**Product:** hand-operated flanged gate valve for 50 mm pipe

**Who and why**
- Maintenance crews in boiler houses and waterworks shut off a line, repair it and open it again.
- They need a cheap valve that shuts tight with flow from either side, and whose position shows from across the room.

**Volume and cost**
- 6,000 a year; factory cost at most 30 euros.

**Must fit**
- Gap between pipe flanges: 180 ± 2 mm.
- EN 1092-1 DN50 PN10 bolting: four 18 mm holes on a 125 mm circle, straddling the centre lines; raised face 102 mm. The rim's outline is free.
- Pipe axis to highest point, open: at most 350 mm. Handwheel: at most 180 mm across.
- Mass: at most 12.5 kg, so one fitter can hold it up.

**Duty**
- Water at 10 bar, or steam up to 6 bar and 225 °C.
- Shell test 15 bar; seat test 11 bar. Also tight at 0.5 bar.
- Run fully open or fully shut. When open, a 45 mm ball passes.

**Use**
- Clockwise shuts; at most 20 turns and 250 N in total at the rim.
- Stays where it is left.
- Sealing parts can be reached with the valve's shell left in the line.
- Arrives with clean ports and unmarked sealing faces.

**Maker**
- An iron foundry with its own machine shop.
- The foundry sets no chills and allows one core per casting.
- One fitter assembles at a bench; nothing is welded or heated there.

# The design

**What the valve has to push**

I start with the force on the gate. A sealing ring for a 50 mm bore has a mean diameter of about 53.5 mm, so 10 bar presses the downstream side with 1 N/mm² × 2,250 mm² = 2.25 kN. Sliding that on wet metal at a friction of 0.3 takes about 700 N. I allow 500 N for the stem packing, an estimate still to be tested, and pressure on an 18 mm stem adds 250 N. That is about 1.5 kN before anything seals. I double it to leave force for seating: 3 kN of thrust.

**Shutting tight at half a bar**

A plain parallel gate pressed on by the line is the simplest, but at 0.5 bar it gets only 112 N on about 590 mm² of contact, or 0.2 MPa. I don't trust metal to seal at that. A solid tapered gate can be forced home, but its two seats must be cut at matching angles. With 5° faces, 0.1 mm of error in a ring moves the closing height by 0.1/tan 5° = 1.1 mm.

So I use two parallel discs with a loose wedge between them. The seats are then cut square to the pipe, each from its own end. The wedge's foot lands on a ridge in the floor, and the stem pushes the discs on down its ramps until they spread. With 20° ramps and the same friction of 0.3 on ramp and seat, each newton pushing a disc down gives 1/(tan 36.7° + 0.3), or about 1 N on its seat. Ramp and seat friction angles together come to 33°, more than 20°, so the wedge stays jammed until the stem pulls the discs up off it.

The ramps run out on the discs' backs. The discs can sink about 3 mm further before their rings uncover the top of the bore, which takes up about 1 mm of wear a side.

**Showing the position**

A stem that only turns keeps the valve low, but it puts the thread in the water and needs an indicator. I let the stem rise through a nut that turns in a yoke. The thread stays dry and can be greased, and the length above the wheel shows where the gate stands. The price is height: the stem's top reaches 316 mm above the pipe axis when open.

The stroke is 58 mm. The discs hang 0.5 mm behind the stem, so their rims stop about 24.5 mm above the axis and leave some 49.5 mm clear. The rings still overlap the seats there by 3 mm.

The thread is Tr18x4, left-handed so that clockwise shuts. Its 4 mm pitch gives 14.5 turns; a 2 mm pitch would need 29. The lead angle is atan(4/(π × 16)) = 4.5°, about half the friction angle, so the gate stays put. At 3 kN the thread takes 5.7 Nm and the nut's collar 8.1 Nm. On a 160 mm wheel, gripped at 72 mm radius, that is 192 N. The allowed 250 N would give 18 Nm and about 4 kN, so I size the load path for 4 kN, and the wheel's drive for 24 Nm to leave a margin.

**Spending 30 euros on iron**

Copper alloy costs roughly 7 euros a kilogram, so four kilograms would spend the whole aim. The body, bonnet, discs, wedge and wheel are therefore iron from our own sand moulds, ductile for the body and bonnet and grey for the rest, and brass goes only where surfaces seal or the thread runs.

The pipe flanges are squared to 125 mm across flats, with corners on a 160 mm circle. A round 165 mm rim would add about 1.4 kg over the two flanges and take the valve past 12.5 kg.

The body parts through the axes of pipe and stem and uses one core with three prints. The chamber's round bottom is 6 mm thick: 15 bar × 43 mm / 6 mm gives 11 MPa. The floor ridge is only 8 mm wide, so that it freezes with the floor without a chill. The guides for the discs' ears stay as cast, so they get 2.5 mm of clearance.

The bonnet and yoke are one casting, parted along the yoke's ribs, with one core for the dome. Stuffing box and yoke bearing are bored on one axis, which keeps the stem straight in its packing. The discs are cast on their backs, then get their ring grooves, pockets and ramps milled.

**Brass that stays put when hot**

Brass grows more than iron, so a pressed-in ring would yield when hot and come loose when cold. Each seat ring slips into its pocket with 0.5 mm to spare on diameter. A lip at its back is rolled into a groove and pinches a 2.5 mm iron rib. Each disc ring is rolled into a dovetail. C260 brass is soft enough for this, and both rings are turned from tube.

The stem is 420 stainless steel, because rust would tear the packing. Its 34 mm head is upset on bar; turning it from 34 mm bar would cut away over 70% of the metal along the 18 mm shank. Flats on the head stop it turning in the disc pockets. The stem nut is turned from CW617N bar, with journal, thrust face and both threads in one chucking.

**A joint that doesn't crack its flange**

The bonnet comes off with the whole gate, so the body can stay in the line. A gasket over the full flange has about 5,000 mm², and four M10 bolts at 6 kN would press it at only 5 MPa. I put a 98 x 90 mm gasket between raised lands instead: 24 kN / 1,180 mm² = 20 MPa. Rubber-bound aramid hardens in steam above about 200 °C and could blow out, so the gasket is steel-reinforced graphite, bought cut to size. At 15 bar the pressure takes back 11.3 kN and a hard shut 4 kN, which leaves 7 MPa. The flange edges then stand about 6 mm apart, so the nuts may have only 12 Nm.

The stem seal is four bought graphite rings under a gland of ductile iron, which tolerates uneven tightening better than grey iron. T-head bolts with square necks hold it in open slots. Bolts, nuts, packing, gasket and the thrust washer are bought. The wheel nut is sawn from hexagon bar, and moulded LDPE caps plug the ports for transport.

**Order of assembly**

The fitter rolls in all four rings, laps their faces and washes the parts. The stem nut goes in through the yoke's window, the gland bolts slide into their slots from outside, and the gland follows through the window. The stem is screwed up through gland and nut. He winds the packing round the stem below the raised gland, closes discs and wedge round the stem's head, and lowers everything into the body on its gasket. Bonnet bolts and nuts, gland nuts, washer, wheel and wheel nut follow. After the tests he caps the ports and ties a card with the bonnet nuts' torque to the yoke.

**Check against the brief**

- Gap and bolting: met; 180 mm, with the holes and raised face as given.
- Height open: met, 316 mm of 350. Wheel: met, 160 mm of 180.
- Mass: met, 11.2 kg of 12.5.
- 45 mm ball: met, about 49.5 mm clear at the discs' rims.
- Turns: met, 14.5 of 20.
- Rim force: 192 N of 250 by calculation; to be tested, since packing drag is assumed.
- Clockwise shuts and stays where left: met by the left-hand thread and 4.5° lead, against a friction angle of about 9°.
- Position visible: met; 58 mm of stem travel above the wheel.
- Service in the line: met; four bolts free the bonnet and gate, and the fixed seats can then be reached from above. They can be lapped there, but a rolled-in ring is not readily replaced.
- Clean arrival: met by the caps, which plug the ports and, at 110 mm, cover the 102 mm raised faces.
- Shell at 15 bar, seats at 11 and 0.5 bar from either side, steam at 225 °C: all to be tested.
- Cost: not costed. Iron castings, small brass rings, squared flanges and bought fasteners serve it. Parts and labour must be priced at 6,000 a year against the 30 euros before release.
- Foundry and bench: met on cores, at most one per casting, and on cold assembly, since the rings are rolled in and the rest is wound, slipped into place or fastened. Soundness without chills isn't shown; trial castings must be sectioned.

The weakest spot is under the corners of the body's top flange, where I estimate local peaks near 125 MPa, still to be tested. The 45 Nm that is usual on a class 8.8 M10 would raise them to 125 MPa × 45/12 = 470 MPa and could crack grey iron, so a card tied to the yoke gives the 12 Nm limit. It also asks for aligned pipes, because grey iron cracks in bending. Either crack could scald someone, and a limit on paper stops no wrench, so body and bonnet are poured in ductile iron, as the gland is. That costs more and may need larger feeders. Before release, a pair must still be tightened to 45 Nm on class 8.8 bolts to show that it yields without cracking. If it cracks, the top flange must be thickened at its corners.

Water shut in between two tight discs has no way out when steam heats the line, and its pressure could burst the bonnet joint. The chamber needs a relief valve, which isn't in the model yet. Renewing the packing means draining the line. The discs are loose once they leave the body and must be held together by hand.

design.py (build123d, millimetres) builds the pieces and their assembly, and ends with product, the parts list, where each made piece names the folder of its shop programs. Its other words: bodies: what moves as one, the first standing still; joins: how the copies of a body hold; joints: a tree, each at 0 in the pose drawn; after: joints that move first; holds_by: the pair that keeps a setting, or hand, or load; loose: taken away before the rest moves; flexible: thin and springy; stops: copies that meet at the end of a range; couples: gears, screws, belts and cables; followers: pushed along until they touch; order: each copy with the way it comes from, and how far; show: about six seconds of the product at work; stands: false if it is held, hung or bolted down; mounted: what a wall, door or bench holds; set: formed after fitting; pushed: stays until it is moved on; in_place: wound, tied or threaded where it sits; yearly: how many are made in a year; spec: the ratings, loads, sizes and flows of such a product; lead: screwed in along its way; tolerances: datums, sizes and fits that matter, by piece.

FILE: design.py
"""Cast iron parallel gate valve, DN50 PN10, with a rising stem. It stands shut."""
from functools import cache
from math import radians, tan

from build123d import *


DRAFT, FILLET, EDGE, CHAMFER, EDGE_BREAK = 1, 3, 1.5, 0.5, 0.4
SLOPE, DRILL_POINT = tan(radians(DRAFT)), tan(radians(20))
PLAY = 0.1  # running fits, on the diameter

BORE, LENGTH = 50, 180
FLANGE_D, FLANGE_FLATS, FLANGE_BACK, FLANGE_FRONT = 160, 125, 70, 88
RAISED_D, PIPE_CIRCLE, PIPE_HOLE = 102, 125, 18
PIPE_HOLE_Y = PIPE_CIRCLE / 2 / 2**0.5
PIPE_HOLE_ENDS = (FLANGE_FRONT - PIPE_HOLE_Y * SLOPE - LENGTH / 2, FLANGE_BACK + PIPE_HOLE_Y * SLOPE - LENGTH / 2)  # from the raised face
SEAM_H = 0.6
PORTS = [Plane.YZ.offset(LENGTH / 2), Plane.ZY.offset(LENGTH / 2)]

# Body, heights from the pipe's axis
NECK_D, NECK_MID_D, NECK_END_D = 68, 71.5, 76
CHEST_X, CHEST_R, CHEST_RISE, CHEST_CROWN, CHEST_CORNER, CHEST_TOP_CORNER = 31, 49, 3, 6, 7, 22
CHEST_AXIS = Axis((0, 0, CHEST_RISE), (1, 0, 0))
TOP_FILLET = 6  # spreads the bolts' load round the chest's corners
WALL, ROOM_X, ROOM_CROWN, ROOM_CORNER = 6, 24, 4.5, 4
TOP_X, TOP_Y, TOP_CORNER, TOP_T, TOP_Z = 107, 110, 11, 14, 65.5
LAND_D, LAND_H = 100, 2
JOINT_Z = TOP_Z + TOP_T + LAND_H
REGISTER_D, REGISTER_DEPTH = 89, 2
SEAT_X, SEAT_D, SEAT_L, SEAT_LEAD, SEAT_POCKET_D = 20, 66, 6, 1, 66.5  # the ring has room to grow when hot
LIP_D, LIP_NECK, LIP_BORE, BEAD_D, BEAD_W = 53, 2.5, 48.6, 55, 3  # its lip is rolled solid into a groove, and pinches the iron rib
LIP_X, LIP_GROOVE_W = SEAT_X + SEAT_L + LIP_NECK, BEAD_W + 0.5
MOUTH_D, MOUTH_L = 53, 10  # bored for the port caps
GUIDE_GAP, GUIDE_Y, GUIDE_ROOT = 23, 35.5, 8  # as cast, 2.5 clear of the discs' ears and rims
RIDGE_W, RIDGE_Z, RIDGE_SPOT_D = 8, -30, 38  # slim enough to freeze with the floor

# Bolts and nuts: ISO 4017 M10x45 of class 5.6, ISO 4032 M10; the bonnet nuts take 12 Nm, which seats the gasket at 20 MPa
BOLT_D, BOLT_L, BOLT_AF, BOLT_HEAD, NUT_H, BOLT_HOLE = 10, 45, 16, 6.4, 8.4, 11
BOLT_X, BOLT_Y, GLAND_BOLT_X = 41, 43, 27.5
CORNERS = [(1, 1), (-1, 1), (-1, -1), (1, -1)]
BOLTS = [(i * BOLT_X, j * BOLT_Y) for i, j in CORNERS]
TEE_L, TEE_H, TEE_NECK = 21, 7, 5  # gland bolts: DIN 186 T-head M10, whose square neck can't turn in the lug's slot
SPOT_D, SPOT_DEPTH, HEAD_SEAT_X, HEAD_SEAT_Z = 20, 1.5, 32.5, TOP_Z + 1  # flat seats for nuts and heads in the drafted flanges
BOLT_HOLE_ENDS = (-LAND_H - BOLT_Y * SLOPE, HEAD_SEAT_Z - JOINT_Z)  # from the body's land

# Bonnet, heights from its land; the gasket alone carries the bolts' load, and the spigot centres gasket and bonnet
GASKET_D, GASKET_BORE, GASKET_T, GASKET_FITTED = 98, 90, 1, 0.92  # drawn at its free thickness
SPIGOT_D, SPIGOT_H = REGISTER_D - 2 * PLAY, 2.3
PLATE_TOP = 15
DOME_X, DOME_Y, DOME_CROWN, DOME_CORNER, DOME_TOP, DOME_ROUND, DOME_FILLET = 29, 38, 7, 15, 24.5, 13, 6
BOX_NECK_D, BOX_FILLET = 38, 2.5
LUG_X, LUG_Y, LUG_Z, LUG_TOP, LUG_CORNER, SLOT_W, SLOT_X = 35, 17, 30, 42.5, 4, 11, 19.5
LUG_SEAT_X, LUG_SEAT_Z = 21.5, LUG_Z + 1  # milled seat for a gland bolt's head
LEG_W, LEG_IN, LEG_OUT, LEG_TOP, LEG_BEND, WINDOW_CORNER = 29, 22, 29, 125, 12, 4
RIB_T, RIB_FOOT_Y, RIB_HEAD_Y, RIB_KNEE = 6, 39, 34, 41
BOSS_D, BOSS_Z, BOSS_TOP, BOSS_PAD_D, BOSS_PAD_H = 50, 113, 130, 40, 1.5
BOX_D, BOX_FLOOR, BOX_LEAD, STEM_HOLE, BACK_SEAT_D = 26, 23, 1, 19, 21.5
PACKING_RINGS, PACKING_T, PACKING_SQUEEZE = 4, 3.5, 0.5  # 4 mm cord as the gland flattens it, drawn into stem and box by what it would spread
HOLLOW_D, HOLLOW_TOP_D, ROOF = 72, 46, 11

# Gland, heights from the tip of its nose
NOSE_D = BOX_D - 2 * PLAY
NOSE_L, GLAND_T, GLAND_MID_R, GLAND_END_R = 13, 10.5, 20.5, 13.5

# Gate, heights from the discs' centre
STROKE = 58
DISC_D, DISC_BACK, DISC_FACE, DISC_LEAD = 66, 4, 19, 1.5
RING_D, RING_BORE, RING_T = 58, 48, 4
DOVETAIL_D, DOVETAIL, ROLLED_T = 43, 76, 2  # the ring is rolled solid into its groove: hot it bears on the outer wall, cold on the dovetail
RIM_BORE, RIM_T = 44.7, 3
GROOVE_DEPTH, DOVETAIL_SLOPE = DISC_FACE - SEAT_X + RING_T, 1 / tan(radians(DOVETAIL))
EAR_Y, EAR_T, EAR_H, EAR_Z = 40, 5, 24, 8
HEAD_D, HEAD_FLATS, HEAD_H, HEAD_Z, HEAD_NECK_D, HEAD_FILLET = 34, 22.8, 9, 13, 22, 1
POCKET_W, POCKET_H, POCKET_X, POCKET_R, THROAT_W = 41, 9.5, 12, 3.5, 22
RAMP, RAMP_X, RAMP_W, RAMP_FOOT, RAMP_TOP = 20, 8, 22, -10, 16  # it runs out on the disc's back, so the wedge can follow wear
RELIEF_X, RELIEF_Z = 9, -24  # clears the floor ridge
WEDGE_W, WEDGE_TOP, WEDGE_HEEL, WEDGE_BASE, FOOT_T, WEDGE_STOCK = 21, 6.5, -7, -13, 5, 2
WEDGE_DROP, RECESS_W, RECESS_H, RECESS_X = 1.5, 29, 9, 12
RAMP_SLOPE = tan(radians(RAMP))
LEDGE_Z = WEDGE_BASE - WEDGE_DROP

# Stem and stem nut: ISO 2904 Tr18x4, left hand
STEM_D, PITCH, ROOT_D, NUT_MINOR, NUT_MAJOR, THREAD_TIP, FLANK = 18, 4, 13.5, 14, 18.5, 1.4, 15
STEM_L, STEM_CHAMFER = 245, 1.5
THREAD_L, RUN_OUT = 108, 6
COLLAR_D, COLLAR_T, JOURNAL_D, DRIVE_AF, NUT_THREAD_L, NUT_RELIEF_D = 40, 5, 32, 27.5, 27, 19
NUT_LEAD = (NUT_RELIEF_D - NUT_MINOR) / 2  # countersunk past the thread's root, so that its first turn ends blunt
GREASE_D, GREASE_Z, GREASE_W = 30, 6, 4
WASHER_D, WASHER_T, END_PLAY = 45, 1.5, 0.5  # DIN 988 ring
LOCK_D, LOCK_PITCH, LOCK_AF, LOCK_H, LOCK_PROUD = 27, 1.5, 36, 8, 1  # ISO 261 M27x1.5; the wheel nut takes 40 Nm and thread lock
UNDERCUT_D, UNDERCUT_W, UNDERCUT_R = 25, 3, 0.8

# Handwheel, heights from the middle of the rim
WHEEL_D, RIM_D, WEB_T, WEB_ROUND = 160, 16, 10, 4
HUB_D, HUB_UNDER, HUB_OVER, HUB_FILLET, HUB_PILOT = 48, 8, 9.5, 2.5, 28
SPOKES, SPOKE_W, OPENING_R, OPENING_CORNER = 3, 24, 58, 8
PAD_W, PAD_END, PAD_TOP, PAD_UNDER_END, PAD_UNDER, PAD_DRAFT = 21, 48, 6, 38, 7.5, 8
GRIPS, GRIP_R, GRIP_PROUD, GRIP_FROM = 10, 6, 1, 23
FLAT_FROM, FLAT_ARC, FLAT_TOP = -8, 44, 6
WHEEL_TURN, LOCK_TURN = 22, 10

# Port cap, heights from the flange's raised face
CAP_D, CAP_LIP, CAP_H, CAP_CROWN, CAP_WALL = 110, 1, 4, 3.5, 1.2
CAP_STOP_R, CAP_RIB, CAP_FILLET, PLUG_L = 46, 0.8, 0.35, 8
CAP_DRAFT, PLUG_CLEAR, CRUSH_RIBS, CRUSH_TIP, CRUSH_ROOT = 0.6, 0.15, 12, 0.3, 0.6
CAP_SPHERE = ((CAP_D / 2 + CAP_LIP) ** 2 + CAP_CROWN**2) / (2 * CAP_CROWN)

# Heights in the valve, from the pipe's axis
AXIS_Z = FLANGE_FLATS / 2
BONNET_Z = JOINT_Z + GASKET_FITTED
GLAND_Z = BONNET_Z + BOX_FLOOR + PACKING_RINGS * PACKING_T
SLEEVE_Z = BONNET_Z + BOSS_Z
SHOULDER = BONNET_Z + ROOF - (HEAD_NECK_D - BACK_SEAT_D) / 2 - STROKE - HEAD_Z  # along the stem: the cone that meets the back seat
SHANK = SHOULDER + (HEAD_NECK_D - STEM_D) / 2
JOURNAL_L = BOSS_TOP - BOSS_Z + WASHER_T + END_PLAY
HUB_TOP = JOURNAL_L + HUB_UNDER + HUB_OVER
SLEEVE_L = HUB_TOP + LOCK_H + LOCK_PROUD
STEM_CREST = HEAD_Z + STEM_L - SLEEVE_Z - PITCH * WHEEL_TURN / 360  # where a crest crosses the stem nut's x axis

UP = (Align.CENTER, Align.CENTER, Align.MIN)
DOWN = (Align.CENTER, Align.CENTER, Align.MAX)


def turned(points):
    """A solid of revolution from its half section in the XZ plane; a third number rounds that corner."""
    with BuildPart() as solid:
        with BuildSketch(Plane.XZ) as half:
            Polygon(*[point[:2] for point in points], align=None)
            for x, z, radius in (point for point in points if len(point) == 3):
                fillet(half.vertices().sort_by_distance((x, z))[0], radius)
        revolve()
    return solid.part


def hexagon(flats, height):
    """A hexagon on z = 0, its corners chamfered at 30 degrees."""
    r, out = flats / 2, flats / 10
    drop = out * tan(radians(30))
    with BuildPart() as solid:
        with BuildSketch():
            RegularPolygon(r, 6, major_radius=False)
        extrude(amount=height)
        add(turned([(0, 0), (r, 0), (r + out, drop), (r + out, height - drop), (r, height), (0, height)]), mode=Mode.INTERSECT)
    return solid.part


def chamfered_hole(diameter, top, bottom):
    """What is cut away for a through hole between two heights, with both mouths chamfered."""
    r, out = diameter / 2, diameter / 2 + 2 * CHAMFER
    return turned([(0, bottom - CHAMFER), (out, bottom - CHAMFER), (r, bottom + CHAMFER), (r, top - CHAMFER), (out, top + CHAMFER), (0, top + CHAMFER)])


def thread_grooves(root_d, crest_d, start, turns):
    """The trapezoidal groove, a turn at a time, upward from the height start."""
    root, past = root_d / 2, crest_d / 2 + (0.2 if crest_d > root_d else -0.2)
    tip, mouth = THREAD_TIP / 2, THREAD_TIP / 2 + abs(past - root) * tan(radians(FLANK))
    with BuildPart() as groove:
        with BuildLine():
            Helix(PITCH, PITCH, root, lefthand=True)
        with BuildSketch(Plane.XZ):
            Polygon((root, -tip), (past, -mouth), (past, mouth), (root, tip), align=None)
        sweep(is_frenet=True)
    return [Pos(Z=start + k * PITCH) * groove.part for k in range(turns)]


def cast_plate(parting, width, z0, z1, reach, corner):
    """Half a plate with round corners and edges, drafted away from an upright parting plane."""
    with BuildPart() as plate:
        with BuildSketch(parting), Locations((0, (z0 + z1) / 2)):
            Rectangle(width, z1 - z0)
        extrude(amount=reach, taper=DRAFT)
        pull = Axis((0, 0, 0), parting.z_dir)
        fillet(plate.faces().sort_by(pull)[-1].edges().filter_by(Axis.Z), corner)
        fillet([e for f in plate.faces() if abs(f.normal_at().Z) > 0.9 for e in f.edges() if e.center().dot(parting.z_dir) > 1], EDGE)
    return plate.part


def raised_face(diameter, height):
    """A raised face on z = 0, blending upward into its flange."""
    with BuildPart() as land:
        Cylinder(diameter / 2, WALL, align=UP)
        with Locations((0, 0, height + EDGE)):
            Cylinder(diameter / 2 + FILLET + PLAY, FILLET, align=UP)
        fillet(land.edges(Select.NEW), FILLET)
    return land.part


def barrel(half_x, half_y, crown, corner, z=CHEST_RISE):
    """The front half of the chest's section: drafted sides and a crowned end."""
    x, y = half_x - SLOPE * half_y, crown - half_y
    with BuildSketch() as section:
        with BuildLine():
            Polyline((-x, y), (-half_x, 0), (half_x, 0), (x, y))
            ThreePointArc((x, y), (0, -half_y), (-x, y))
        make_face()
        fillet(section.vertices().group_by(Axis.Y)[0], corner)
    return Pos(Z=z) * section.face()


@cache
def body_outside():
    """The body's cast skin, parted through the axes of pipe and stem."""
    with BuildPart() as flange:
        with BuildSketch(Plane.XZ), Locations(((FLANGE_BACK + FLANGE_FRONT) / 2, 0)):
            Rectangle(FLANGE_FRONT - FLANGE_BACK, FLANGE_FLATS)
        extrude(amount=FLANGE_FLATS / 2, taper=DRAFT)
        Cylinder(FLANGE_D / 2, LENGTH, rotation=(0, 90, 0), mode=Mode.INTERSECT)
        fillet([e for f in flange.faces() if abs(f.normal_at().X) > 0.9 for e in f.edges() if e.center().Y < -1], EDGE)
    with BuildPart() as outside:
        front = barrel(CHEST_X, CHEST_R, CHEST_CROWN, CHEST_CORNER)
        revolve(front, CHEST_AXIS, 90)
        loft([front, barrel(CHEST_X, CHEST_R, CHEST_CROWN, CHEST_TOP_CORNER, TOP_Z + TOP_T / 2)], ruled=True)
        add(cast_plate(Plane.XZ, TOP_X, TOP_Z, TOP_Z + TOP_T, TOP_Y / 2, TOP_CORNER))
        fillet([e for e in outside.edges(Select.NEW) if e.center().Y < -1], TOP_FILLET)
        add([flange.part, flange.part.mirror(Plane.YZ)])
        with BuildSketch(Plane.XZ):
            x0, x1 = CHEST_X - WALL, FLANGE_BACK + EDGE
            with BuildLine():
                Polyline((x0, NECK_D / 2), (x0, 0), (x1, 0), (x1, NECK_END_D / 2))
                Spline((x0, NECK_D / 2), ((x0 + x1) / 2, NECK_MID_D / 2), (x1, NECK_END_D / 2))
            make_face()
            mirror(about=Plane.YZ)
        revolve(axis=Axis.X, revolution_arc=180)
        fillet([e for e in outside.edges(Select.NEW) if e.center().Y < -1], FILLET)
        add(outside.part.rotate(Axis.Z, 180))
        add([port * Rot(X=180) * raised_face(RAISED_D, LENGTH / 2 - FLANGE_FRONT + CHAMFER) for port in PORTS])
        add(Pos(Z=JOINT_Z) * Rot(X=180) * raised_face(LAND_D, LAND_H))
        with Locations((0, 0, FLANGE_FLATS / 2)), GridLocations(FLANGE_BACK + FLANGE_FRONT, 0, 2, 1):  # the mould's seam over the flanges
            Box(FLANGE_FRONT - FLANGE_BACK - 2 * EDGE, SEAM_H * 2**0.5, SEAM_H * 2**0.5, rotation=(45, 0, 0))
    return outside.part


@cache
def body_room(past):
    """The cored waterway and chamber, running so far past the three mouths."""
    top = JOINT_Z + past
    with BuildPart() as room:
        front = barrel(ROOM_X, CHEST_R - WALL, ROOM_CROWN, ROOM_CORNER)
        revolve(front, CHEST_AXIS, 180)
        extrude(front + front.rotate(Axis.Z, 180), top - CHEST_RISE, dir=(0, 0, 1))
        # solid corners carry the bolts' load and guide the discs' ears
        with BuildSketch(Plane.XY.offset(-CHEST_R)) as cross:
            with PolarLocations(0, 2):
                Trapezoid(2 * ROOM_X + 1, GUIDE_Y, 90 - DRAFT, align=UP[1:])
            fillet([v for v in cross.vertices() if abs(v.Y) > 1], GUIDE_ROOT)
            with PolarLocations(0, 2):
                Trapezoid(GUIDE_GAP + 2 * EAR_Y * SLOPE, CHEST_R - WALL - CHAMFER, 90 - DRAFT, align=UP[1:])
            fillet([v for v in cross.vertices() if abs(v.Y) > EAR_Y], FILLET - CHAMFER)
            fillet([v for v in cross.vertices() if abs(v.X) < GUIDE_GAP / 2 + 1 and abs(v.Y) < GUIDE_Y + 1], 1)
        extrude(amount=CHEST_R + top + 1, mode=Mode.INTERSECT)
        # the ridge that stops the wedge is a beam across the floor
        with BuildSketch(Plane.XZ), Locations((0, RIDGE_Z + SPOT_DEPTH)):
            Rectangle(RIDGE_W, CHEST_R, align=DOWN[1:])
        extrude(amount=CHEST_R, both=True, mode=Mode.SUBTRACT)
        Cylinder(BORE / 2, LENGTH + 2 * past, rotation=(0, 90, 0))
    return room.part


def make_body():
    with BuildPart() as body:
        add(body_outside())
        add(body_room(1), mode=Mode.SUBTRACT)
        Cylinder(LIP_D / 2, 2 * LIP_X, rotation=(0, 90, 0), mode=Mode.SUBTRACT)
        with Locations(*PORTS):
            Hole(MOUTH_D / 2, MOUTH_L)
            with Locations((0, 0, SEAT_X - LENGTH / 2)):
                Cylinder(SEAT_POCKET_D / 2, SEAT_L, align=UP, mode=Mode.SUBTRACT)
            with Locations((0, 0, LIP_X - LENGTH / 2)):
                Cylinder(BEAD_D / 2, LIP_GROOVE_W, align=UP, mode=Mode.SUBTRACT)
            with PolarLocations(PIPE_CIRCLE / 2, 4, 45):
                add(chamfered_hole(PIPE_HOLE, *PIPE_HOLE_ENDS), mode=Mode.SUBTRACT)
        with Locations((0, 0, JOINT_Z)):
            Cylinder(REGISTER_D / 2, REGISTER_DEPTH, align=DOWN, mode=Mode.SUBTRACT)
            with Locations(*BOLTS):
                add(chamfered_hole(BOLT_HOLE, *BOLT_HOLE_ENDS), mode=Mode.SUBTRACT)
        with Locations((0, 0, HEAD_SEAT_Z)), PolarLocations(HEAD_SEAT_X, 2):
            Box(TOP_X / 4, TOP_Y, TOP_FILLET, align=(Align.MIN, Align.CENTER, Align.MAX), mode=Mode.SUBTRACT)
        with Locations((0, 0, RIDGE_Z)):
            Cylinder(RIDGE_SPOT_D / 2, FILLET, align=UP, mode=Mode.SUBTRACT)
        ends, land = body.faces().sort_by(Axis.X), body.faces().sort_by(Axis.Z)[-1]
        chamfer([edge for face in (ends[0], ends[-1], land) for edge in face.edges()], EDGE_BREAK)
    return body.part


@cache
def bonnet_outside():
    """The bonnet's cast skin, parted along the yoke's ribs."""
    with BuildPart() as dome:
        with BuildSketch(Plane.XY.offset(LAND_H + EDGE)) as foot:
            with BuildLine():
                ThreePointArc((DOME_X, DOME_Y - DOME_CROWN), (0, DOME_Y), (-DOME_X, DOME_Y - DOME_CROWN))
                mirror(about=Plane.XZ)
                for x in (DOME_X, -DOME_X):
                    Line((x, DOME_CROWN - DOME_Y), (x, DOME_Y - DOME_CROWN))
            make_face()
            fillet(foot.vertices(), DOME_CORNER)
        extrude(amount=DOME_TOP - LAND_H - EDGE)
        fillet(dome.edges().group_by(Axis.Z)[-1], DOME_ROUND)
        add(dome.part.rotate(Axis.Y, DRAFT), mode=Mode.REPLACE)
        with Locations((0, 0, PLATE_TOP)):
            Cylinder(BOX_NECK_D / 2, LUG_TOP - FILLET - PLATE_TOP, align=UP)
        fillet(dome.edges(Select.NEW), BOX_FILLET)
        split(bisect_by=Plane.YZ)
    with BuildPart() as yoke:
        with BuildSketch(Plane.YZ), Locations((0, LUG_Z + 1)):
            RectangleRounded(2 * LEG_OUT, LEG_TOP - LUG_Z - 1, LEG_BEND, align=UP[1:])
        extrude(amount=LEG_W / 2)
        draft(yoke.faces().filter_by(Plane.YZ, reverse=True), Plane.YZ, DRAFT)
        with BuildSketch(Plane.YZ) as rib:
            half = [(RIB_FOOT_Y, PLATE_TOP - WALL), (RIB_FOOT_Y, RIB_KNEE), (RIB_HEAD_Y, BOSS_TOP - CHAMFER)]
            Polygon(*half, *[(-y, z) for y, z in reversed(half)], align=None)
            fillet(rib.vertices().sort_by(Axis.Y)[2:], LEG_BEND)
        extrude(amount=RIB_T / 2)
        fillet(yoke.edges().filter_by(Plane.YZ).group_by(Axis.X)[1], RIB_T / 3)
        with BuildSketch(Plane.YZ), Locations((0, LUG_TOP - 1)):
            RectangleRounded(2 * LEG_IN, BOSS_Z + WALL - LUG_TOP, WINDOW_CORNER, align=UP[1:])
        window = extrude(amount=LEG_W / 2, mode=Mode.PRIVATE).solid()
        add(window.draft(window.faces().filter_by(Plane.YZ, reverse=True), Plane.YZ, -2 * DRAFT), mode=Mode.SUBTRACT)
        fillet(yoke.edges().group_by(Axis.X)[-1], EDGE)
    with BuildPart() as outside:
        add(cast_plate(Plane.YZ, TOP_Y, LAND_H, PLATE_TOP, TOP_X / 2, TOP_CORNER))
        add(dome.part)
        fillet([e for e in outside.edges(Select.NEW) if e.center().X > 1], DOME_FILLET)
        with BuildSketch(Plane.XY.offset(PLATE_TOP - WALL)):  # the ribs' feet blend into the dome
            RectangleRounded(RIB_T, 2 * RIB_FOOT_Y, RIB_T / 3)
            split(bisect_by=Plane.YZ)
        extrude(amount=LUG_Z + 2 * WALL - PLATE_TOP)
        fillet([e for e in outside.edges(Select.NEW) if e.center().X > PLAY and e.center().Z < LUG_Z + WALL - 1], RIB_T / 3)
        add([cast_plate(Plane.YZ, 2 * LUG_Y, LUG_Z, LUG_TOP, LUG_X, LUG_CORNER), yoke.part])
        with BuildSketch(Plane.XY.offset(LUG_Z)) as slot:
            with Locations((SLOT_X, 0)):
                Trapezoid(SLOT_W + 1, LUG_Y, 90 - DRAFT, rotation=90, align=(Align.CENTER, Align.MAX))
            fillet(slot.vertices().group_by(Axis.X)[0], SLOT_W / 2 - CHAMFER)
        extrude(amount=LUG_TOP - LUG_Z, mode=Mode.SUBTRACT)
        mirror(about=Plane.YZ)
        with BuildSketch(Plane.XZ) as boss:
            Polygon((0, BOSS_Z), (BOSS_PAD_D / 2, BOSS_Z), (BOSS_PAD_D / 2, BOSS_Z + BOSS_PAD_H), (BOSS_D / 2, BOSS_Z + FILLET),
                    (BOSS_D / 2, BOSS_TOP), (0, BOSS_TOP), align=None)
            fillet(boss.vertices().group_by(Axis.X)[-1], EDGE)
        revolve()
        add(raised_face(LAND_D, LAND_H))
    return outside.part


def make_bonnet():
    with BuildPart() as bonnet:
        add(bonnet_outside())
        Cylinder(SPIGOT_D / 2, SPIGOT_H, align=DOWN)
        chamfer(bonnet.edges().group_by(Axis.Z)[0], CHAMFER)
        # room for the raised gate, back seat, stem hole, stuffing box and the stem nut's bearing
        add(turned([(0, -SPIGOT_H), (HOLLOW_D / 2, -SPIGOT_H), (HOLLOW_TOP_D / 2, ROOF), (BACK_SEAT_D / 2, ROOF),
                    (STEM_HOLE / 2, ROOF + (BACK_SEAT_D - STEM_HOLE) / 2), (STEM_HOLE / 2, BOX_FLOOR), (BOX_D / 2, BOX_FLOOR),
                    (BOX_D / 2, LUG_TOP - BOX_LEAD), (JOURNAL_D / 2, LUG_TOP - BOX_LEAD + (JOURNAL_D - BOX_D) / 2),
                    (JOURNAL_D / 2, BOSS_TOP), (0, BOSS_TOP)]), mode=Mode.SUBTRACT)
        with Locations((0, 0, PLATE_TOP)), Locations(*BOLTS):
            CounterBoreHole(BOLT_HOLE / 2, SPOT_D / 2, SPOT_DEPTH, PLATE_TOP)
        with Locations((0, 0, LUG_SEAT_Z)), PolarLocations(LUG_SEAT_X, 2):
            Box(LUG_X, 2 * LEG_OUT, TEE_H, align=(Align.MIN, Align.CENTER, Align.MAX), mode=Mode.SUBTRACT)
    return bonnet.part


def gland_flange(z, thickness):
    """The gland's oval, drafted upward from its underside."""
    with BuildPart() as oval:
        with BuildSketch(Plane.XY.offset(z)):
            flank_r = (GLAND_BOLT_X**2 + GLAND_MID_R**2 - GLAND_END_R**2) / (2 * (GLAND_MID_R - GLAND_END_R))
            x, y, _ = Vector(GLAND_BOLT_X, 0) + Vector(GLAND_BOLT_X, flank_r - GLAND_MID_R).normalized() * GLAND_END_R
            with BuildLine():
                for s in (1, -1):
                    ThreePointArc((x, s * y), (0, s * GLAND_MID_R), (-x, s * y))
                    ThreePointArc((s * x, y), (s * (GLAND_BOLT_X + GLAND_END_R), 0), (s * x, -y))
            make_face()
        extrude(amount=thickness)
        draft(oval.faces().filter_by(GeomType.CYLINDER), Plane.XY.offset(z), 2 * DRAFT)
    return oval.part


def make_gland():
    r = NOSE_D / 2
    with BuildPart() as gland:
        add(gland_flange(NOSE_L, GLAND_T))
        add(turned([(0, 0), (r - CHAMFER, 0), (r, CHAMFER), (r, NOSE_L), (0, NOSE_L)]))
        Hole(STEM_HOLE / 2)
        with PolarLocations(GLAND_BOLT_X, 2):
            Hole(BOLT_HOLE / 2)
    return gland.part


def disc_blank(stock=0):
    """The disc as cast, with the two ears that run between the body's guides."""
    front, rim = DISC_FACE + stock, DISC_D / 2 - (DISC_FACE - DISC_LEAD - DISC_BACK) * SLOPE
    with BuildPart() as blank:
        with BuildSketch(Plane.XZ):
            Polygon((DISC_BACK, 0), (front, 0), (front, rim - DISC_LEAD - stock), (DISC_FACE - DISC_LEAD, rim), (DISC_BACK, DISC_D / 2), align=None)
        revolve(axis=Axis.X)
        with BuildSketch(Plane.YZ.offset(DISC_BACK)), Locations((0, EAR_Z)):
            RectangleRounded(2 * EAR_Y, EAR_H, FILLET)
        extrude(amount=EAR_T, taper=2 * DRAFT)
        fillet([e for e in blank.edges(Select.NEW) if e.center().X > DISC_BACK + 1], EDGE)
    return blank.part


def make_disc():
    """The disc on the +x side; its origin is the middle of the gate."""
    ramp = Plane.YZ.rotated((0, -RAMP, 0))
    ramp.origin = (RAMP_X, 0, 0)
    with BuildPart() as disc:
        add(disc_blank())
        with BuildSketch(Plane.XZ):  # dovetail groove for the ring
            Polygon((SEAT_X - RING_T, DOVETAIL_D / 2), (SEAT_X, DOVETAIL_D / 2 + RING_T * DOVETAIL_SLOPE),
                    (SEAT_X, RING_D / 2), (SEAT_X - RING_T, RING_D / 2), align=None)
        revolve(axis=Axis.X, mode=Mode.SUBTRACT)
        with BuildSketch(Plane.YZ.offset(POCKET_X)) as hook, Locations((0, HEAD_Z)):  # hook for the stem's head
            RectangleRounded(POCKET_W, POCKET_H, POCKET_R, align=UP[1:])
            Rectangle(THROAT_W, DISC_D / 2, align=UP[1:])
            fillet(hook.vertices().sort_by_distance((0, HEAD_Z + POCKET_H))[:2], HEAD_FILLET)
        extrude(amount=-POCKET_X, mode=Mode.SUBTRACT)
        with BuildSketch(Plane.YZ.offset(RECESS_X)), Locations((0, LEDGE_Z)):  # ledge that lifts the wedge
            RectangleRounded(RECESS_W, RECESS_H, POCKET_R, align=UP[1:])
        extrude(amount=-RECESS_X, mode=Mode.SUBTRACT)
        with BuildSketch(ramp), Locations((0, RAMP_FOOT)):
            RectangleRounded(RAMP_W, RAMP_TOP - RAMP_FOOT, POCKET_R, align=UP[1:])
        extrude(amount=-RECESS_X, mode=Mode.SUBTRACT)
        with Locations((0, 0, RELIEF_Z)):
            Box(2 * RELIEF_X, DISC_D, DISC_D, align=DOWN, mode=Mode.SUBTRACT)
    return disc.part


def make_wedge(stock=0):
    """Narrow end up, on a foot that lands on the floor ridge; stock lies on the ramps and the sole."""
    top, heel = (RAMP_X - z * RAMP_SLOPE for z in (WEDGE_TOP, WEDGE_HEEL))
    foot, sole, lean = FOOT_T / 2, RIDGE_Z - WEDGE_STOCK, 2 * SLOPE
    with BuildPart() as wedge:
        with BuildSketch(Plane.YZ), Locations((0, sole)):
            RectangleRounded(WEDGE_W, WEDGE_TOP - sole, EDGE, align=UP[1:])
        extrude(amount=heel, taper=2 * DRAFT)
        with BuildSketch(Plane.XZ) as waste:
            Polygon((top + stock, WEDGE_TOP), (heel, WEDGE_HEEL + stock / RAMP_SLOPE), (heel, WEDGE_TOP), align=None)
            Polygon((foot, sole - 1), (heel, sole - 1), (heel, WEDGE_BASE + (heel - foot) * lean), (foot, WEDGE_BASE), align=None)
            fillet(waste.vertices().sort_by_distance((foot, WEDGE_BASE))[0], 1)
        extrude(amount=WEDGE_W, both=True, mode=Mode.SUBTRACT)
        mirror(about=Plane.YZ)
        if not stock:
            split(bisect_by=Plane.XY.offset(RIDGE_Z))
    return wedge.part


def ring(outer, bore, length):
    with BuildPart() as solid:
        Cylinder(outer / 2, length, align=UP)
        Hole(bore / 2)
    return solid.part


def make_seat_ring(rolled=True):
    """The sealing face lies on z = 0; the lip stands into the bore until it is rolled out."""
    r, bore, neck, end = SEAT_D / 2, BORE / 2, SEAT_L + LIP_NECK, SEAT_L + LIP_NECK + BEAD_W
    if rolled:
        lip = [(LIP_D / 2, SEAT_L), (LIP_D / 2, neck), (BEAD_D / 2, neck), (BEAD_D / 2, end), (bore, end)]
    else:
        lip = [(LIP_D / 2 - PLAY, SEAT_L), (LIP_D / 2 - PLAY, end), (LIP_BORE / 2, end), (LIP_BORE / 2, SEAT_L), (bore, SEAT_L)]
    return turned([(bore, 0), (r - SEAT_LEAD, 0), (r, SEAT_LEAD), (r, SEAT_L - CHAMFER), (r - CHAMFER, SEAT_L), *lip])


def make_disc_ring(rolled=True):
    """The sealing face lies on z = 0; until it is rolled in, the ring clears its groove and the inner rim is taller."""
    r, bore, root = RING_D / 2 - (0 if rolled else PLAY), RING_BORE / 2, DOVETAIL_D / 2
    if rolled:
        rim = [(root, RING_T), (root + ROLLED_T * DOVETAIL_SLOPE, RING_T - ROLLED_T), (bore, RING_T - ROLLED_T)]
    else:
        rim = [(RIM_BORE / 2, RING_T), (RIM_BORE / 2, RING_T - RIM_T), (bore, RING_T - RIM_T)]
    return turned([(bore, 0), (r - CHAMFER, 0), (r, CHAMFER), (r, RING_T - CHAMFER), (r - CHAMFER, RING_T), *rim])


def make_thrust_washer():
    return ring(WASHER_D, JOURNAL_D + 2 * PLAY, WASHER_T)


def make_gasket():
    return ring(GASKET_D, GASKET_BORE, GASKET_T)


def make_packing_ring():
    return ring(BOX_D + PACKING_SQUEEZE, STEM_D - PACKING_SQUEEZE, PACKING_T)


def make_stem():
    """Its origin is the underside of the head."""
    r, start = STEM_D / 2, STEM_L - THREAD_L
    with BuildPart() as stem:
        add(turned([(0, 0), (HEAD_D / 2, 0), (HEAD_D / 2, HEAD_H), (HEAD_NECK_D / 2, HEAD_H, HEAD_FILLET),
                    (HEAD_NECK_D / 2, SHOULDER), (r, SHANK, HEAD_FILLET), (r, start - RUN_OUT), (ROOT_D / 2 - PLAY, start - RUN_OUT),
                    (ROOT_D / 2 - PLAY, start), (r, start), (r, STEM_L - STEM_CHAMFER), (r - STEM_CHAMFER, STEM_L), (0, STEM_L)]))
        Box(HEAD_FLATS, 2 * HEAD_D, 3 * STEM_L, mode=Mode.INTERSECT)
        for groove in thread_grooves(ROOT_D, STEM_D, start - PITCH / 2, THREAD_L // PITCH + 1):
            add(groove, mode=Mode.SUBTRACT, clean=False)
    return stem.part


def make_stem_nut():
    """Its origin is the collar's thrust face."""
    journal, lock, neck, start = (JOURNAL_D - PLAY) / 2, LOCK_D / 2, HUB_TOP - UNDERCUT_W / 2, SLEEVE_L - NUT_THREAD_L
    with BuildPart() as nut:
        add(turned([(NUT_RELIEF_D / 2, -COLLAR_T), (COLLAR_D / 2 - CHAMFER, -COLLAR_T), (COLLAR_D / 2, CHAMFER - COLLAR_T), (COLLAR_D / 2, 0),
                    (journal, 0), (journal, neck), (UNDERCUT_D / 2, neck, UNDERCUT_R), (UNDERCUT_D / 2, neck + UNDERCUT_W, UNDERCUT_R), (lock, neck + UNDERCUT_W),
                    (lock, SLEEVE_L - LOCK_PROUD), (lock - LOCK_PROUD, SLEEVE_L), (NUT_RELIEF_D / 2, SLEEVE_L), (NUT_MINOR / 2, SLEEVE_L - NUT_LEAD),
                    (NUT_MINOR / 2, start), (NUT_RELIEF_D / 2, start - (NUT_RELIEF_D - NUT_MINOR) / 2 * DRILL_POINT)]))
        add(Pos(Z=GREASE_Z) * ring(COLLAR_D, GREASE_D, GREASE_W), mode=Mode.SUBTRACT)  # holds grease for journal and collar
        with BuildSketch(Plane.XY.offset(JOURNAL_L)):
            Circle(JOURNAL_D)
            RegularPolygon(DRIVE_AF / 2, 6, major_radius=False, mode=Mode.SUBTRACT)
        extrude(amount=neck - JOURNAL_L, mode=Mode.SUBTRACT)
        first = start - 2 * PITCH + (STEM_CREST - start) % PITCH
        for groove in thread_grooves(NUT_MAJOR, NUT_MINOR, first, NUT_THREAD_L // PITCH + 4):
            add(groove, mode=Mode.SUBTRACT, clean=False)
    return nut.part


@cache
def wheel_casting():
    """Rim, web and spokes round a solid hub, parted in the middle of the rim."""
    rim_r = (WHEEL_D - RIM_D) / 2
    with BuildSketch() as openings:
        Circle(OPENING_R)
        Circle(HUB_D / 2 - WEB_ROUND, mode=Mode.SUBTRACT)
        with PolarLocations(rim_r / 2, SPOKES):
            Rectangle(rim_r, SPOKE_W, mode=Mode.SUBTRACT)
        fillet(openings.vertices(), OPENING_CORNER)
    with BuildPart() as wheel:
        with BuildSketch(Plane.XZ) as section:
            Rectangle(rim_r, WEB_T, align=(Align.MIN, Align.CENTER))
            with Locations((rim_r, 0)):
                Circle(RIM_D / 2)
            fillet(section.vertices().group_by(Axis.X)[1], FILLET)
        revolve()
        extrude(openings.sketch, WEB_T, both=True, mode=Mode.SUBTRACT)
        fillet(wheel.edges(Select.NEW).filter_by(Plane.XY), WEB_ROUND)
        with BuildSketch(Plane.XZ) as hub:
            with BuildLine():
                Polyline((HUB_D / 2 - 1, -HUB_UNDER), (0, -HUB_UNDER), (0, HUB_OVER), (HUB_D / 2 - 1, HUB_OVER))
                ThreePointArc((HUB_D / 2 - 1, -HUB_UNDER), (HUB_D / 2, 0), (HUB_D / 2 - 1, HUB_OVER))
            make_face()
            fillet(hub.vertices().group_by(Axis.Y)[-1].sort_by(Axis.X)[-1], EDGE)
        revolve()
        fillet(wheel.edges(Select.NEW), HUB_FILLET)
        with Locations((0, 0, GRIP_R - RIM_D / 2 - GRIP_PROUD)), PolarLocations(rim_r, GRIPS, GRIP_FROM):  # finger grips
            Sphere(GRIP_R, rotation=(90, 0, 90))
        # pads on one spoke, fettled smooth, and the marking flat on the rim beside it
        for end, height in ((PAD_END, PAD_TOP), (PAD_UNDER_END, -PAD_UNDER)):
            with BuildSketch(), Locations((end / 2, 0)):
                RectangleRounded(end, PAD_W, EDGE)
            extrude(amount=height, taper=PAD_DRAFT)
        with BuildSketch(Plane.XZ.rotated((0, 0, FLAT_FROM))), Locations((rim_r, FLAT_TOP)):
            Rectangle(2 * RIM_D, RIM_D, align=UP[1:])
        revolve(revolution_arc=FLAT_ARC, mode=Mode.SUBTRACT)
    return wheel.part


def make_handwheel():
    with BuildPart() as wheel:
        add(wheel_casting())
        with BuildSketch():  # broached to the stem nut's hexagon
            RegularPolygon((DRIVE_AF + PLAY) / 2, 6, major_radius=False)
            Circle(HUB_PILOT / 2)
        extrude(amount=RIM_D, both=True, mode=Mode.SUBTRACT)
    return wheel.part


def make_wheel_nut():
    with BuildPart() as nut:
        add(hexagon(LOCK_AF, LOCK_H))
        Hole(LOCK_D / 2)
    return nut.part


def make_port_cap():
    r, top = CAP_D / 2 + CAP_LIP, CAP_H + CAP_CROWN
    with BuildSketch() as lid, Locations((0, top - CAP_SPHERE)):
        Circle(CAP_SPHERE)
        Circle(CAP_SPHERE - CAP_WALL, mode=Mode.SUBTRACT)
    with BuildPart() as cap:
        with BuildSketch(Plane.XZ) as section:
            for outer, low in ((CAP_D / 2, 0), (CAP_STOP_R, 0), (MOUTH_D / 2 - PLUG_CLEAR, -PLUG_L)):  # skirt, stop ring and plug
                inner, lean = outer - CAP_RIB, (top - low) * tan(radians(CAP_DRAFT))
                Polygon((inner, low), (outer, low), (outer + lean, top), (inner - lean, top), align=None)
            with Locations((0, top - CAP_SPHERE)):
                Circle(CAP_SPHERE - CAP_WALL / 2, mode=Mode.INTERSECT)
            add(lid.sketch)
            Rectangle(r, CAP_D, align=(Align.MIN, Align.CENTER), mode=Mode.INTERSECT)
            fillet([v for v in section.vertices() if 1 < v.X < r - CHAMFER and (v.Y > 1 or v.Y < PLAY - PLUG_L)], CAP_FILLET)
        revolve()
        with Locations((0, 0, CHAMFER - PLUG_L)), PolarLocations(MOUTH_D / 2 - CRUSH_TIP, CRUSH_RIBS, 180 / CRUSH_RIBS):  # ribs that grip the mouth
            Cone(CRUSH_TIP, CRUSH_ROOT, PLUG_L + CAP_H + CAP_CROWN / 2, rotation=(0, 0, 180), align=UP)
    return cap.part


def make_bolt():
    with BuildPart() as bolt:
        Cylinder(BOLT_D / 2, BOLT_L, align=DOWN)
        chamfer(bolt.edges().sort_by(Axis.Z)[0], 0.6)
        add(hexagon(BOLT_AF, BOLT_HEAD))
    return bolt.part


def make_gland_bolt():
    with BuildPart() as bolt:
        Cylinder(TEE_L / 2, TEE_H, align=UP)
        chamfer(bolt.edges().sort_by(Axis.Z)[-1], EDGE)
        Box(BOLT_D, 2 * TEE_L, TEE_H, align=UP, mode=Mode.INTERSECT)
        Box(BOLT_D, BOLT_D, TEE_NECK, align=DOWN)
        Cylinder(BOLT_D / 2, BOLT_L, align=DOWN)
        chamfer(bolt.edges().sort_by(Axis.Z)[0], 0.6)
    return bolt.part


def make_nut():
    with BuildPart() as nut:
        add(hexagon(BOLT_AF, NUT_H))
        Hole(BOLT_D / 2)
    return nut.part


def at(z, x=0, y=0):
    """A place at a height over the pipe's axis."""
    return Pos(x, y, AXIS_Z + z)

if __name__ == "__main__":
    disc, disc_ring, seat_ring, cap = make_disc(), make_disc_ring(), make_seat_ring(), make_port_cap()
    bolt, gland_bolt, nut, packing = make_bolt(), make_gland_bolt(), make_nut(), make_packing_ring()
    sides = [at(0), at(0) * Rot(Z=180)]
    assembly = Compound(children=[
        at(0) * make_body(),  # Body-1
        *[side * Pos(X=SEAT_X) * Rot(Y=90) * seat_ring for side in sides],  # Seat ring
        *[side * disc for side in sides],  # Disc
        *[side * Pos(X=SEAT_X) * Rot(Y=-90) * disc_ring for side in sides],  # Disc ring
        at(0) * make_wedge(),  # Wedge-1
        at(HEAD_Z) * make_stem(),  # Stem-1
        at(JOINT_Z - (GASKET_T - GASKET_FITTED) / 2) * make_gasket(),  # Gasket-1
        at(BONNET_Z) * make_bonnet(),  # Bonnet-1
        *[at(BONNET_Z + BOX_FLOOR + k * PACKING_T) * packing for k in range(PACKING_RINGS)],  # Packing ring
        at(GLAND_Z) * make_gland(),  # Gland-1
        at(SLEEVE_Z) * Rot(Z=WHEEL_TURN) * make_stem_nut(),  # Stem nut-1
        at(BONNET_Z + BOSS_TOP) * make_thrust_washer(),  # Thrust washer-1
        at(SLEEVE_Z + JOURNAL_L + HUB_UNDER) * Rot(Z=WHEEL_TURN) * make_handwheel(),  # Handwheel-1
        at(SLEEVE_Z + HUB_TOP) * Rot(Z=LOCK_TURN) * make_wheel_nut(),  # Wheel nut-1
        *[at(HEAD_SEAT_Z, x, y) * Rot(X=180) * bolt for x, y in BOLTS],  # Bolt
        *[at(BONNET_Z + PLATE_TOP - SPOT_DEPTH, x, y) * nut for x, y in BOLTS],  # Nut
        *[at(BONNET_Z + LUG_SEAT_Z, s * GLAND_BOLT_X) * Rot(X=180) * gland_bolt for s in (1, -1)],  # Gland bolt
        *[at(GLAND_Z + NOSE_L + GLAND_T, s * GLAND_BOLT_X) * Rot(Z=15 * s) * nut for s in (1, -1)],  # Nut
        *[side * Pos(X=LENGTH / 2) * Rot(Y=90) * cap for side in sides],  # Port cap
    ])

BLACK = "#2a2a2a paint"  # the last coat is sprayed on the whole valve, bolts and all
OPEN = STROKE / PITCH * 360
SLACK, EAR_PLAY = WEDGE_DROP * RAMP_SLOPE, GUIDE_GAP / 2 - DISC_BACK - EAR_T
ABOVE, BELOW = [0, 0, 1], [0, 0, -1]
product = {
    "name": "Cast iron flanged gate valve DN50 PN10",
    "yearly": 6000,
    "pieces": {
        "Body": {"folder": "body", "material": "ductile iron", "finish": BLACK},
        "Seat ring": {"folder": "seat_ring", "material": "brass C260", "finish": "brass", "set": True},
        "Disc": {"folder": "disc", "material": "cast iron", "finish": BLACK},
        "Disc ring": {"folder": "disc_ring", "material": "brass C260", "finish": "brass", "set": True},
        "Wedge": {"folder": "wedge", "material": "cast iron", "finish": BLACK},
        "Stem": {"folder": "stem", "material": "stainless steel 420", "finish": "blackened steel"},
        "Gasket": {"bought": "steel-reinforced graphite gasket 98 x 90 x 1", "material": "graphite fabric", "finish": "dark grey", "grams": 1.6},
        "Bonnet": {"folder": "bonnet", "material": "ductile iron", "finish": BLACK},
        "Packing ring": {"bought": "braided graphite packing ring 18 x 26 x 4", "material": "graphite fabric", "finish": "dark grey", "grams": 1.5},
        "Gland": {"folder": "gland", "material": "ductile iron", "finish": BLACK},
        "Stem nut": {"folder": "stem_nut", "material": "brass CW617N", "finish": BLACK, "inside": "brass",
                     "threads": [{"male": True, "d": LOCK_D, "pitch": LOCK_PITCH, "from": [0, 0, SLEEVE_L], "to": [0, 0, HUB_TOP + UNDERCUT_W / 2]}]},
        "Thrust washer": {"bought": "DIN 988 shim ring 32 x 45 x 1.5", "material": "steel", "finish": "blackened steel", "grams": 9},
        "Handwheel": {"folder": "handwheel", "material": "cast iron", "finish": BLACK},
        "Wheel nut": {"folder": "wheel_nut", "material": "free-cutting steel 11SMnPb30", "finish": BLACK,
                      "threads": [{"male": False, "d": LOCK_D, "pitch": LOCK_PITCH, "from": [0, 0, 0], "to": [0, 0, LOCK_H]}]},
        "Port cap": {"folder": "port_cap", "material": "LDPE", "finish": "black plastic", "flexible": True},
        "Bolt": {"bought": "ISO4017 M10x45 5.6", "finish": BLACK},
        "Gland bolt": {"bought": "DIN 186 T-head bolt with square neck M10 x 45", "material": "steel", "finish": BLACK, "grams": 38,
                       "threads": [{"male": True, "d": BOLT_D, "pitch": 1.5, "from": [0, 0, -TEE_NECK], "to": [0, 0, -BOLT_L]}]},
        "Nut": {"bought": "ISO4032 M10", "finish": BLACK},
    },
    "bodies": {
        "housing": ["Body-1"],
        "wheel": ["Handwheel-1", "Stem nut-1", "Wheel nut-1"],
        "stem": ["Stem-1"],
        "wedge": ["Wedge-1"],
        "right disc": ["Disc-1", "Disc ring-1"],
        "left disc": ["Disc-2", "Disc ring-2"],
        "right cap": ["Port cap-1"],
        "left cap": ["Port cap-2"],
    },
    "joins": [[*pair, "stake"] for n in (1, 2) for pair in ((f"Seat ring-{n}", "Body-1"), (f"Disc ring-{n}", f"Disc-{n}"))],
    "joints": [
        # the thread locks itself: its lead angle is 4.5 degrees
        {"name": "wheel", "type": "hinge", "on": "housing", "moves": "wheel", "at": [0, 0, AXIS_Z + SLEEVE_Z], "axis": ABOVE, "range": [0, OPEN], "holds_by": ["Stem nut-1", "Stem-1"]},
        {"name": "lift", "type": "slide", "on": "housing", "moves": "stem", "at": [0, 0, AXIS_Z + GLAND_Z], "axis": ABOVE, "range": [0, STROKE]},
        # the wedge hangs in the discs, not on the stem, and the discs float on the stem's head with 0.5 of lost lift
        {"name": "wedge", "type": "slide", "on": "stem", "moves": "wedge", "at": [0, 0, AXIS_Z], "axis": ABOVE, "range": [-WEDGE_DROP, 0]},
        *[{"name": f"{side} disc", "type": "slide", "on": "stem", "moves": f"{side} disc", "at": [0, 0, AXIS_Z + HEAD_Z], "axis": [s, 0, 0],
           "range": [-SLACK, EAR_PLAY], "after": {"wheel": OPEN}, "holds_by": "load"} for side, s in (("right", 1), ("left", -1))],
        *[{"name": f"{side} cap", "type": "slide", "on": "housing", "moves": f"{side} cap", "at": [s * LENGTH / 2, 0, AXIS_Z], "axis": [s, 0, 0],
           "range": [0, 60], "loose": True} for side, s in (("right", 1), ("left", -1))],
    ],
    "couples": [{"follows": "lift", "drive": "wheel", "ratio": PITCH / 360, "left": True, "between": ["Stem-1", "Stem nut-1"]}],
    "followers": [
        {"joint": "wedge", "between": ["Wedge-1", "Body-1"], "toward": -1},
        {"joint": "right disc", "between": ["Disc-1", "Wedge-1"], "pushed": True},
        {"joint": "left disc", "between": ["Disc-2", "Wedge-1"], "pushed": True},
    ],
    "stops": [
        {"joint": "lift", "at": 0, "between": ["Wedge-1", "Body-1"]},
        {"joint": "lift", "at": STROKE, "between": ["Stem-1", "Bonnet-1"]},
    ],
    "order": [
        {"put": ["Body-1"]},
        *[{"put": [f"Seat ring-{n}"], "path": [[-s * (SEAT_L + LIP_NECK + BEAD_W), 0, 0], [0, 0, WALL], [-s * SEAT_X / 2, 0, 0], [0, 0, 120]]} for n, s in ((1, 1), (2, -1))],
        {"put": ["Gasket-1"], "from": ABOVE, "travel": 20},
        *[{"group": f"disc {n}", "steps": [{"put": [f"Disc-{n}"]}, {"put": [f"Disc ring-{n}"], "from": [s, 0, 0], "travel": 10}]}
          for n, s in ((1, 1), (2, -1))],
        {"group": "top works", "steps": [
            {"put": ["Bonnet-1"]},
            {"put": ["Stem nut-1"], "path": [[0, 0, -SLEEVE_L - 2], [60, 0, 0]]},
            *[{"put": [f"Gland bolt-{n}"], "from": [s, 0, 0], "travel": 30} for n, s in ((1, 1), (2, -1))],
            {"put": ["Gland-1"], "path": [[0, 0, 42], [90, 0, 0]]},
            {"put": ["Stem-1"], "from": BELOW, "travel": 190, "lead": -PITCH, "at": [0, 0, 0]},
            # with the gland raised, each length of cord is wound round the stem, its butt joint a quarter turn from the last
            *[{"put": [f"Packing ring-{k + 1}"], "in_place": "wound"} for k in range(PACKING_RINGS)],
            {"put": ["@disc 1"], "from": [1, 0, 0], "travel": 30},
            {"put": ["Wedge-1"], "from": [-1, 0, 0], "travel": 30},
            {"put": ["@disc 2"], "from": [-1, 0, 0], "travel": 30},
        ]},
        {"put": ["@top works"], "from": ABOVE, "travel": 125},
        *[{"put": [f"Bolt-{n}"], "path": [[0, 0, -BOLT_L - 3], [0, y, 0]]} for n, (x, y) in enumerate(BOLTS, 1)],
        {"put": [f"Nut-{n}" for n in (1, 2, 3, 4)], "from": ABOVE, "travel": 20},
        {"put": ["Nut-5", "Nut-6"], "from": ABOVE, "travel": 20},
        {"put": ["Thrust washer-1"], "from": ABOVE, "travel": 50},
        {"put": ["Handwheel-1"], "from": ABOVE, "travel": 50},
        {"put": ["Wheel nut-1"], "from": ABOVE, "travel": 30},
        *[{"put": [f"Port cap-{n}"], "from": [s, 0, 0], "travel": 20} for n, s in ((1, 1), (2, -1))],
    ],
    "show": [
        {"move": {"right cap": 60, "left cap": 60}, "seconds": 1},
        {"move": {"wheel": OPEN}, "seconds": 3},
        {"move": {"wheel": 0}, "seconds": 3},
    ],
    "tolerances": {
        "Body": {"datums": [[LENGTH / 2, 0, (BORE + RAISED_D) / 4], [LIP_X - LIP_NECK / 2, 0, LIP_D / 2], [(REGISTER_D + LAND_D) / 4, 0, JOINT_Z]],
                 "features": [*[{"at": [s * (SEAT_X + SEAT_L), 0, (LIP_D + SEAT_D) / 4], "place": 0.05} for s in (1, -1)],
                              {"at": [REGISTER_D / 2, 0, JOINT_Z - REGISTER_DEPTH / 2], "size": "H9"},
                              *[{"at": [s * x, 0, d / 2], "size": "H10"} for s in (1, -1)
                                for x, d in ((LIP_X - LIP_NECK / 2, LIP_D), (LIP_X + BEAD_W / 2, BEAD_D), ((LENGTH - MOUTH_L) / 2, MOUTH_D))]]},
        "Seat ring": {"features": [{"at": [(BORE + SEAT_D) / 4, 0, 0], "place": 0.02, "ra": 0.4}]},
        "Disc": {"datums": [[DISC_FACE, 0, 0]],
                 "features": [{"at": [SEAT_X - RING_T, 0, RING_BORE / 2], "place": 0.05}, {"at": [RAMP_X, 0, 0], "place": 0.1},
                              {"at": [DISC_FACE - GROOVE_DEPTH / 2, 0, RING_D / 2], "size": "H10"}]},
        "Disc ring": {"features": [{"at": [(RING_BORE + RING_D) / 4, 0, 0], "place": 0.02, "ra": 0.4}]},
        "Wedge": {"datums": [[0, 0, RIDGE_Z]], "features": [{"at": [s * RAMP_X, 0, 0], "place": 0.1} for s in (1, -1)]},
        "Bonnet": {"datums": [[(REGISTER_D + LAND_D) / 4, 0, 0], [SPIGOT_D / 2, 0, -SPIGOT_H / 2]],
                   "features": [{"at": [SPIGOT_D / 2, 0, -SPIGOT_H / 2], "size": "h9"}, {"at": [BOX_D / 2, 0, LUG_Z], "size": "H10"},
                                {"at": [JOURNAL_D / 2, 0, (BOSS_Z + BOSS_TOP) / 2], "size": "H9"},
                                *[{"at": [(JOURNAL_D + COLLAR_D) / 4, 0, z], "place": 0.1} for z in (BOSS_Z, BOSS_TOP)]]},
        "Gland": {"features": [{"at": [NOSE_D / 2, 0, NOSE_L / 2], "size": "h10"}]},
        "Stem nut": {"datums": [[(JOURNAL_D + COLLAR_D) / 4, 0, 0], [(JOURNAL_D - PLAY) / 2, 0, GREASE_Z / 2]],
                     "features": [*[{"at": [(JOURNAL_D - PLAY) / 2, 0, z], "size": "h9"} for z in (GREASE_Z / 2, GREASE_Z + 2 * GREASE_W)],
                                  {"at": [0, (DRIVE_AF + JOURNAL_D) / 4, JOURNAL_L], "place": 0.1}]},
        "Stem": {"features": [{"at": [STEM_D / 2, 0, STROKE], "size": "h9", "ra": 0.4}]},
    },
    "spec": {
        "size": [LENGTH + 2 * (CAP_H + CAP_CROWN), WHEEL_D, AXIS_Z + HEAD_Z + STEM_L],
        "grams": 11200,
        "celsius": [-15, 225],  # in the line, with the transport caps off
        "mates": [["Body-1", "PN16 flange 50", [s * LENGTH / 2, 0, AXIS_Z], [s, 0, 0]] for s in (1, -1)],  # its holes and raised face, on a squared rim
        "work": [{"drive": "wheel", "by": "hand", "out": "lift", "travel": STROKE, "newtons": 3000}],
        "loads": [{"in": "Body-1", "bar": 15}, {"joint": "wheel", "newton_metres": 24}],
        "flows": [{"of": "water", "bar": 10, "in": [-FLANGE_BACK, 0, AXIS_Z], "out": [FLANGE_BACK, 0, AXIS_Z],
                   "open": {"wheel": OPEN}, "shut": {"wheel": 0}, "bore": BORE}],
    },
    "stands": False,
    "mounted": ["Body-1"],
}
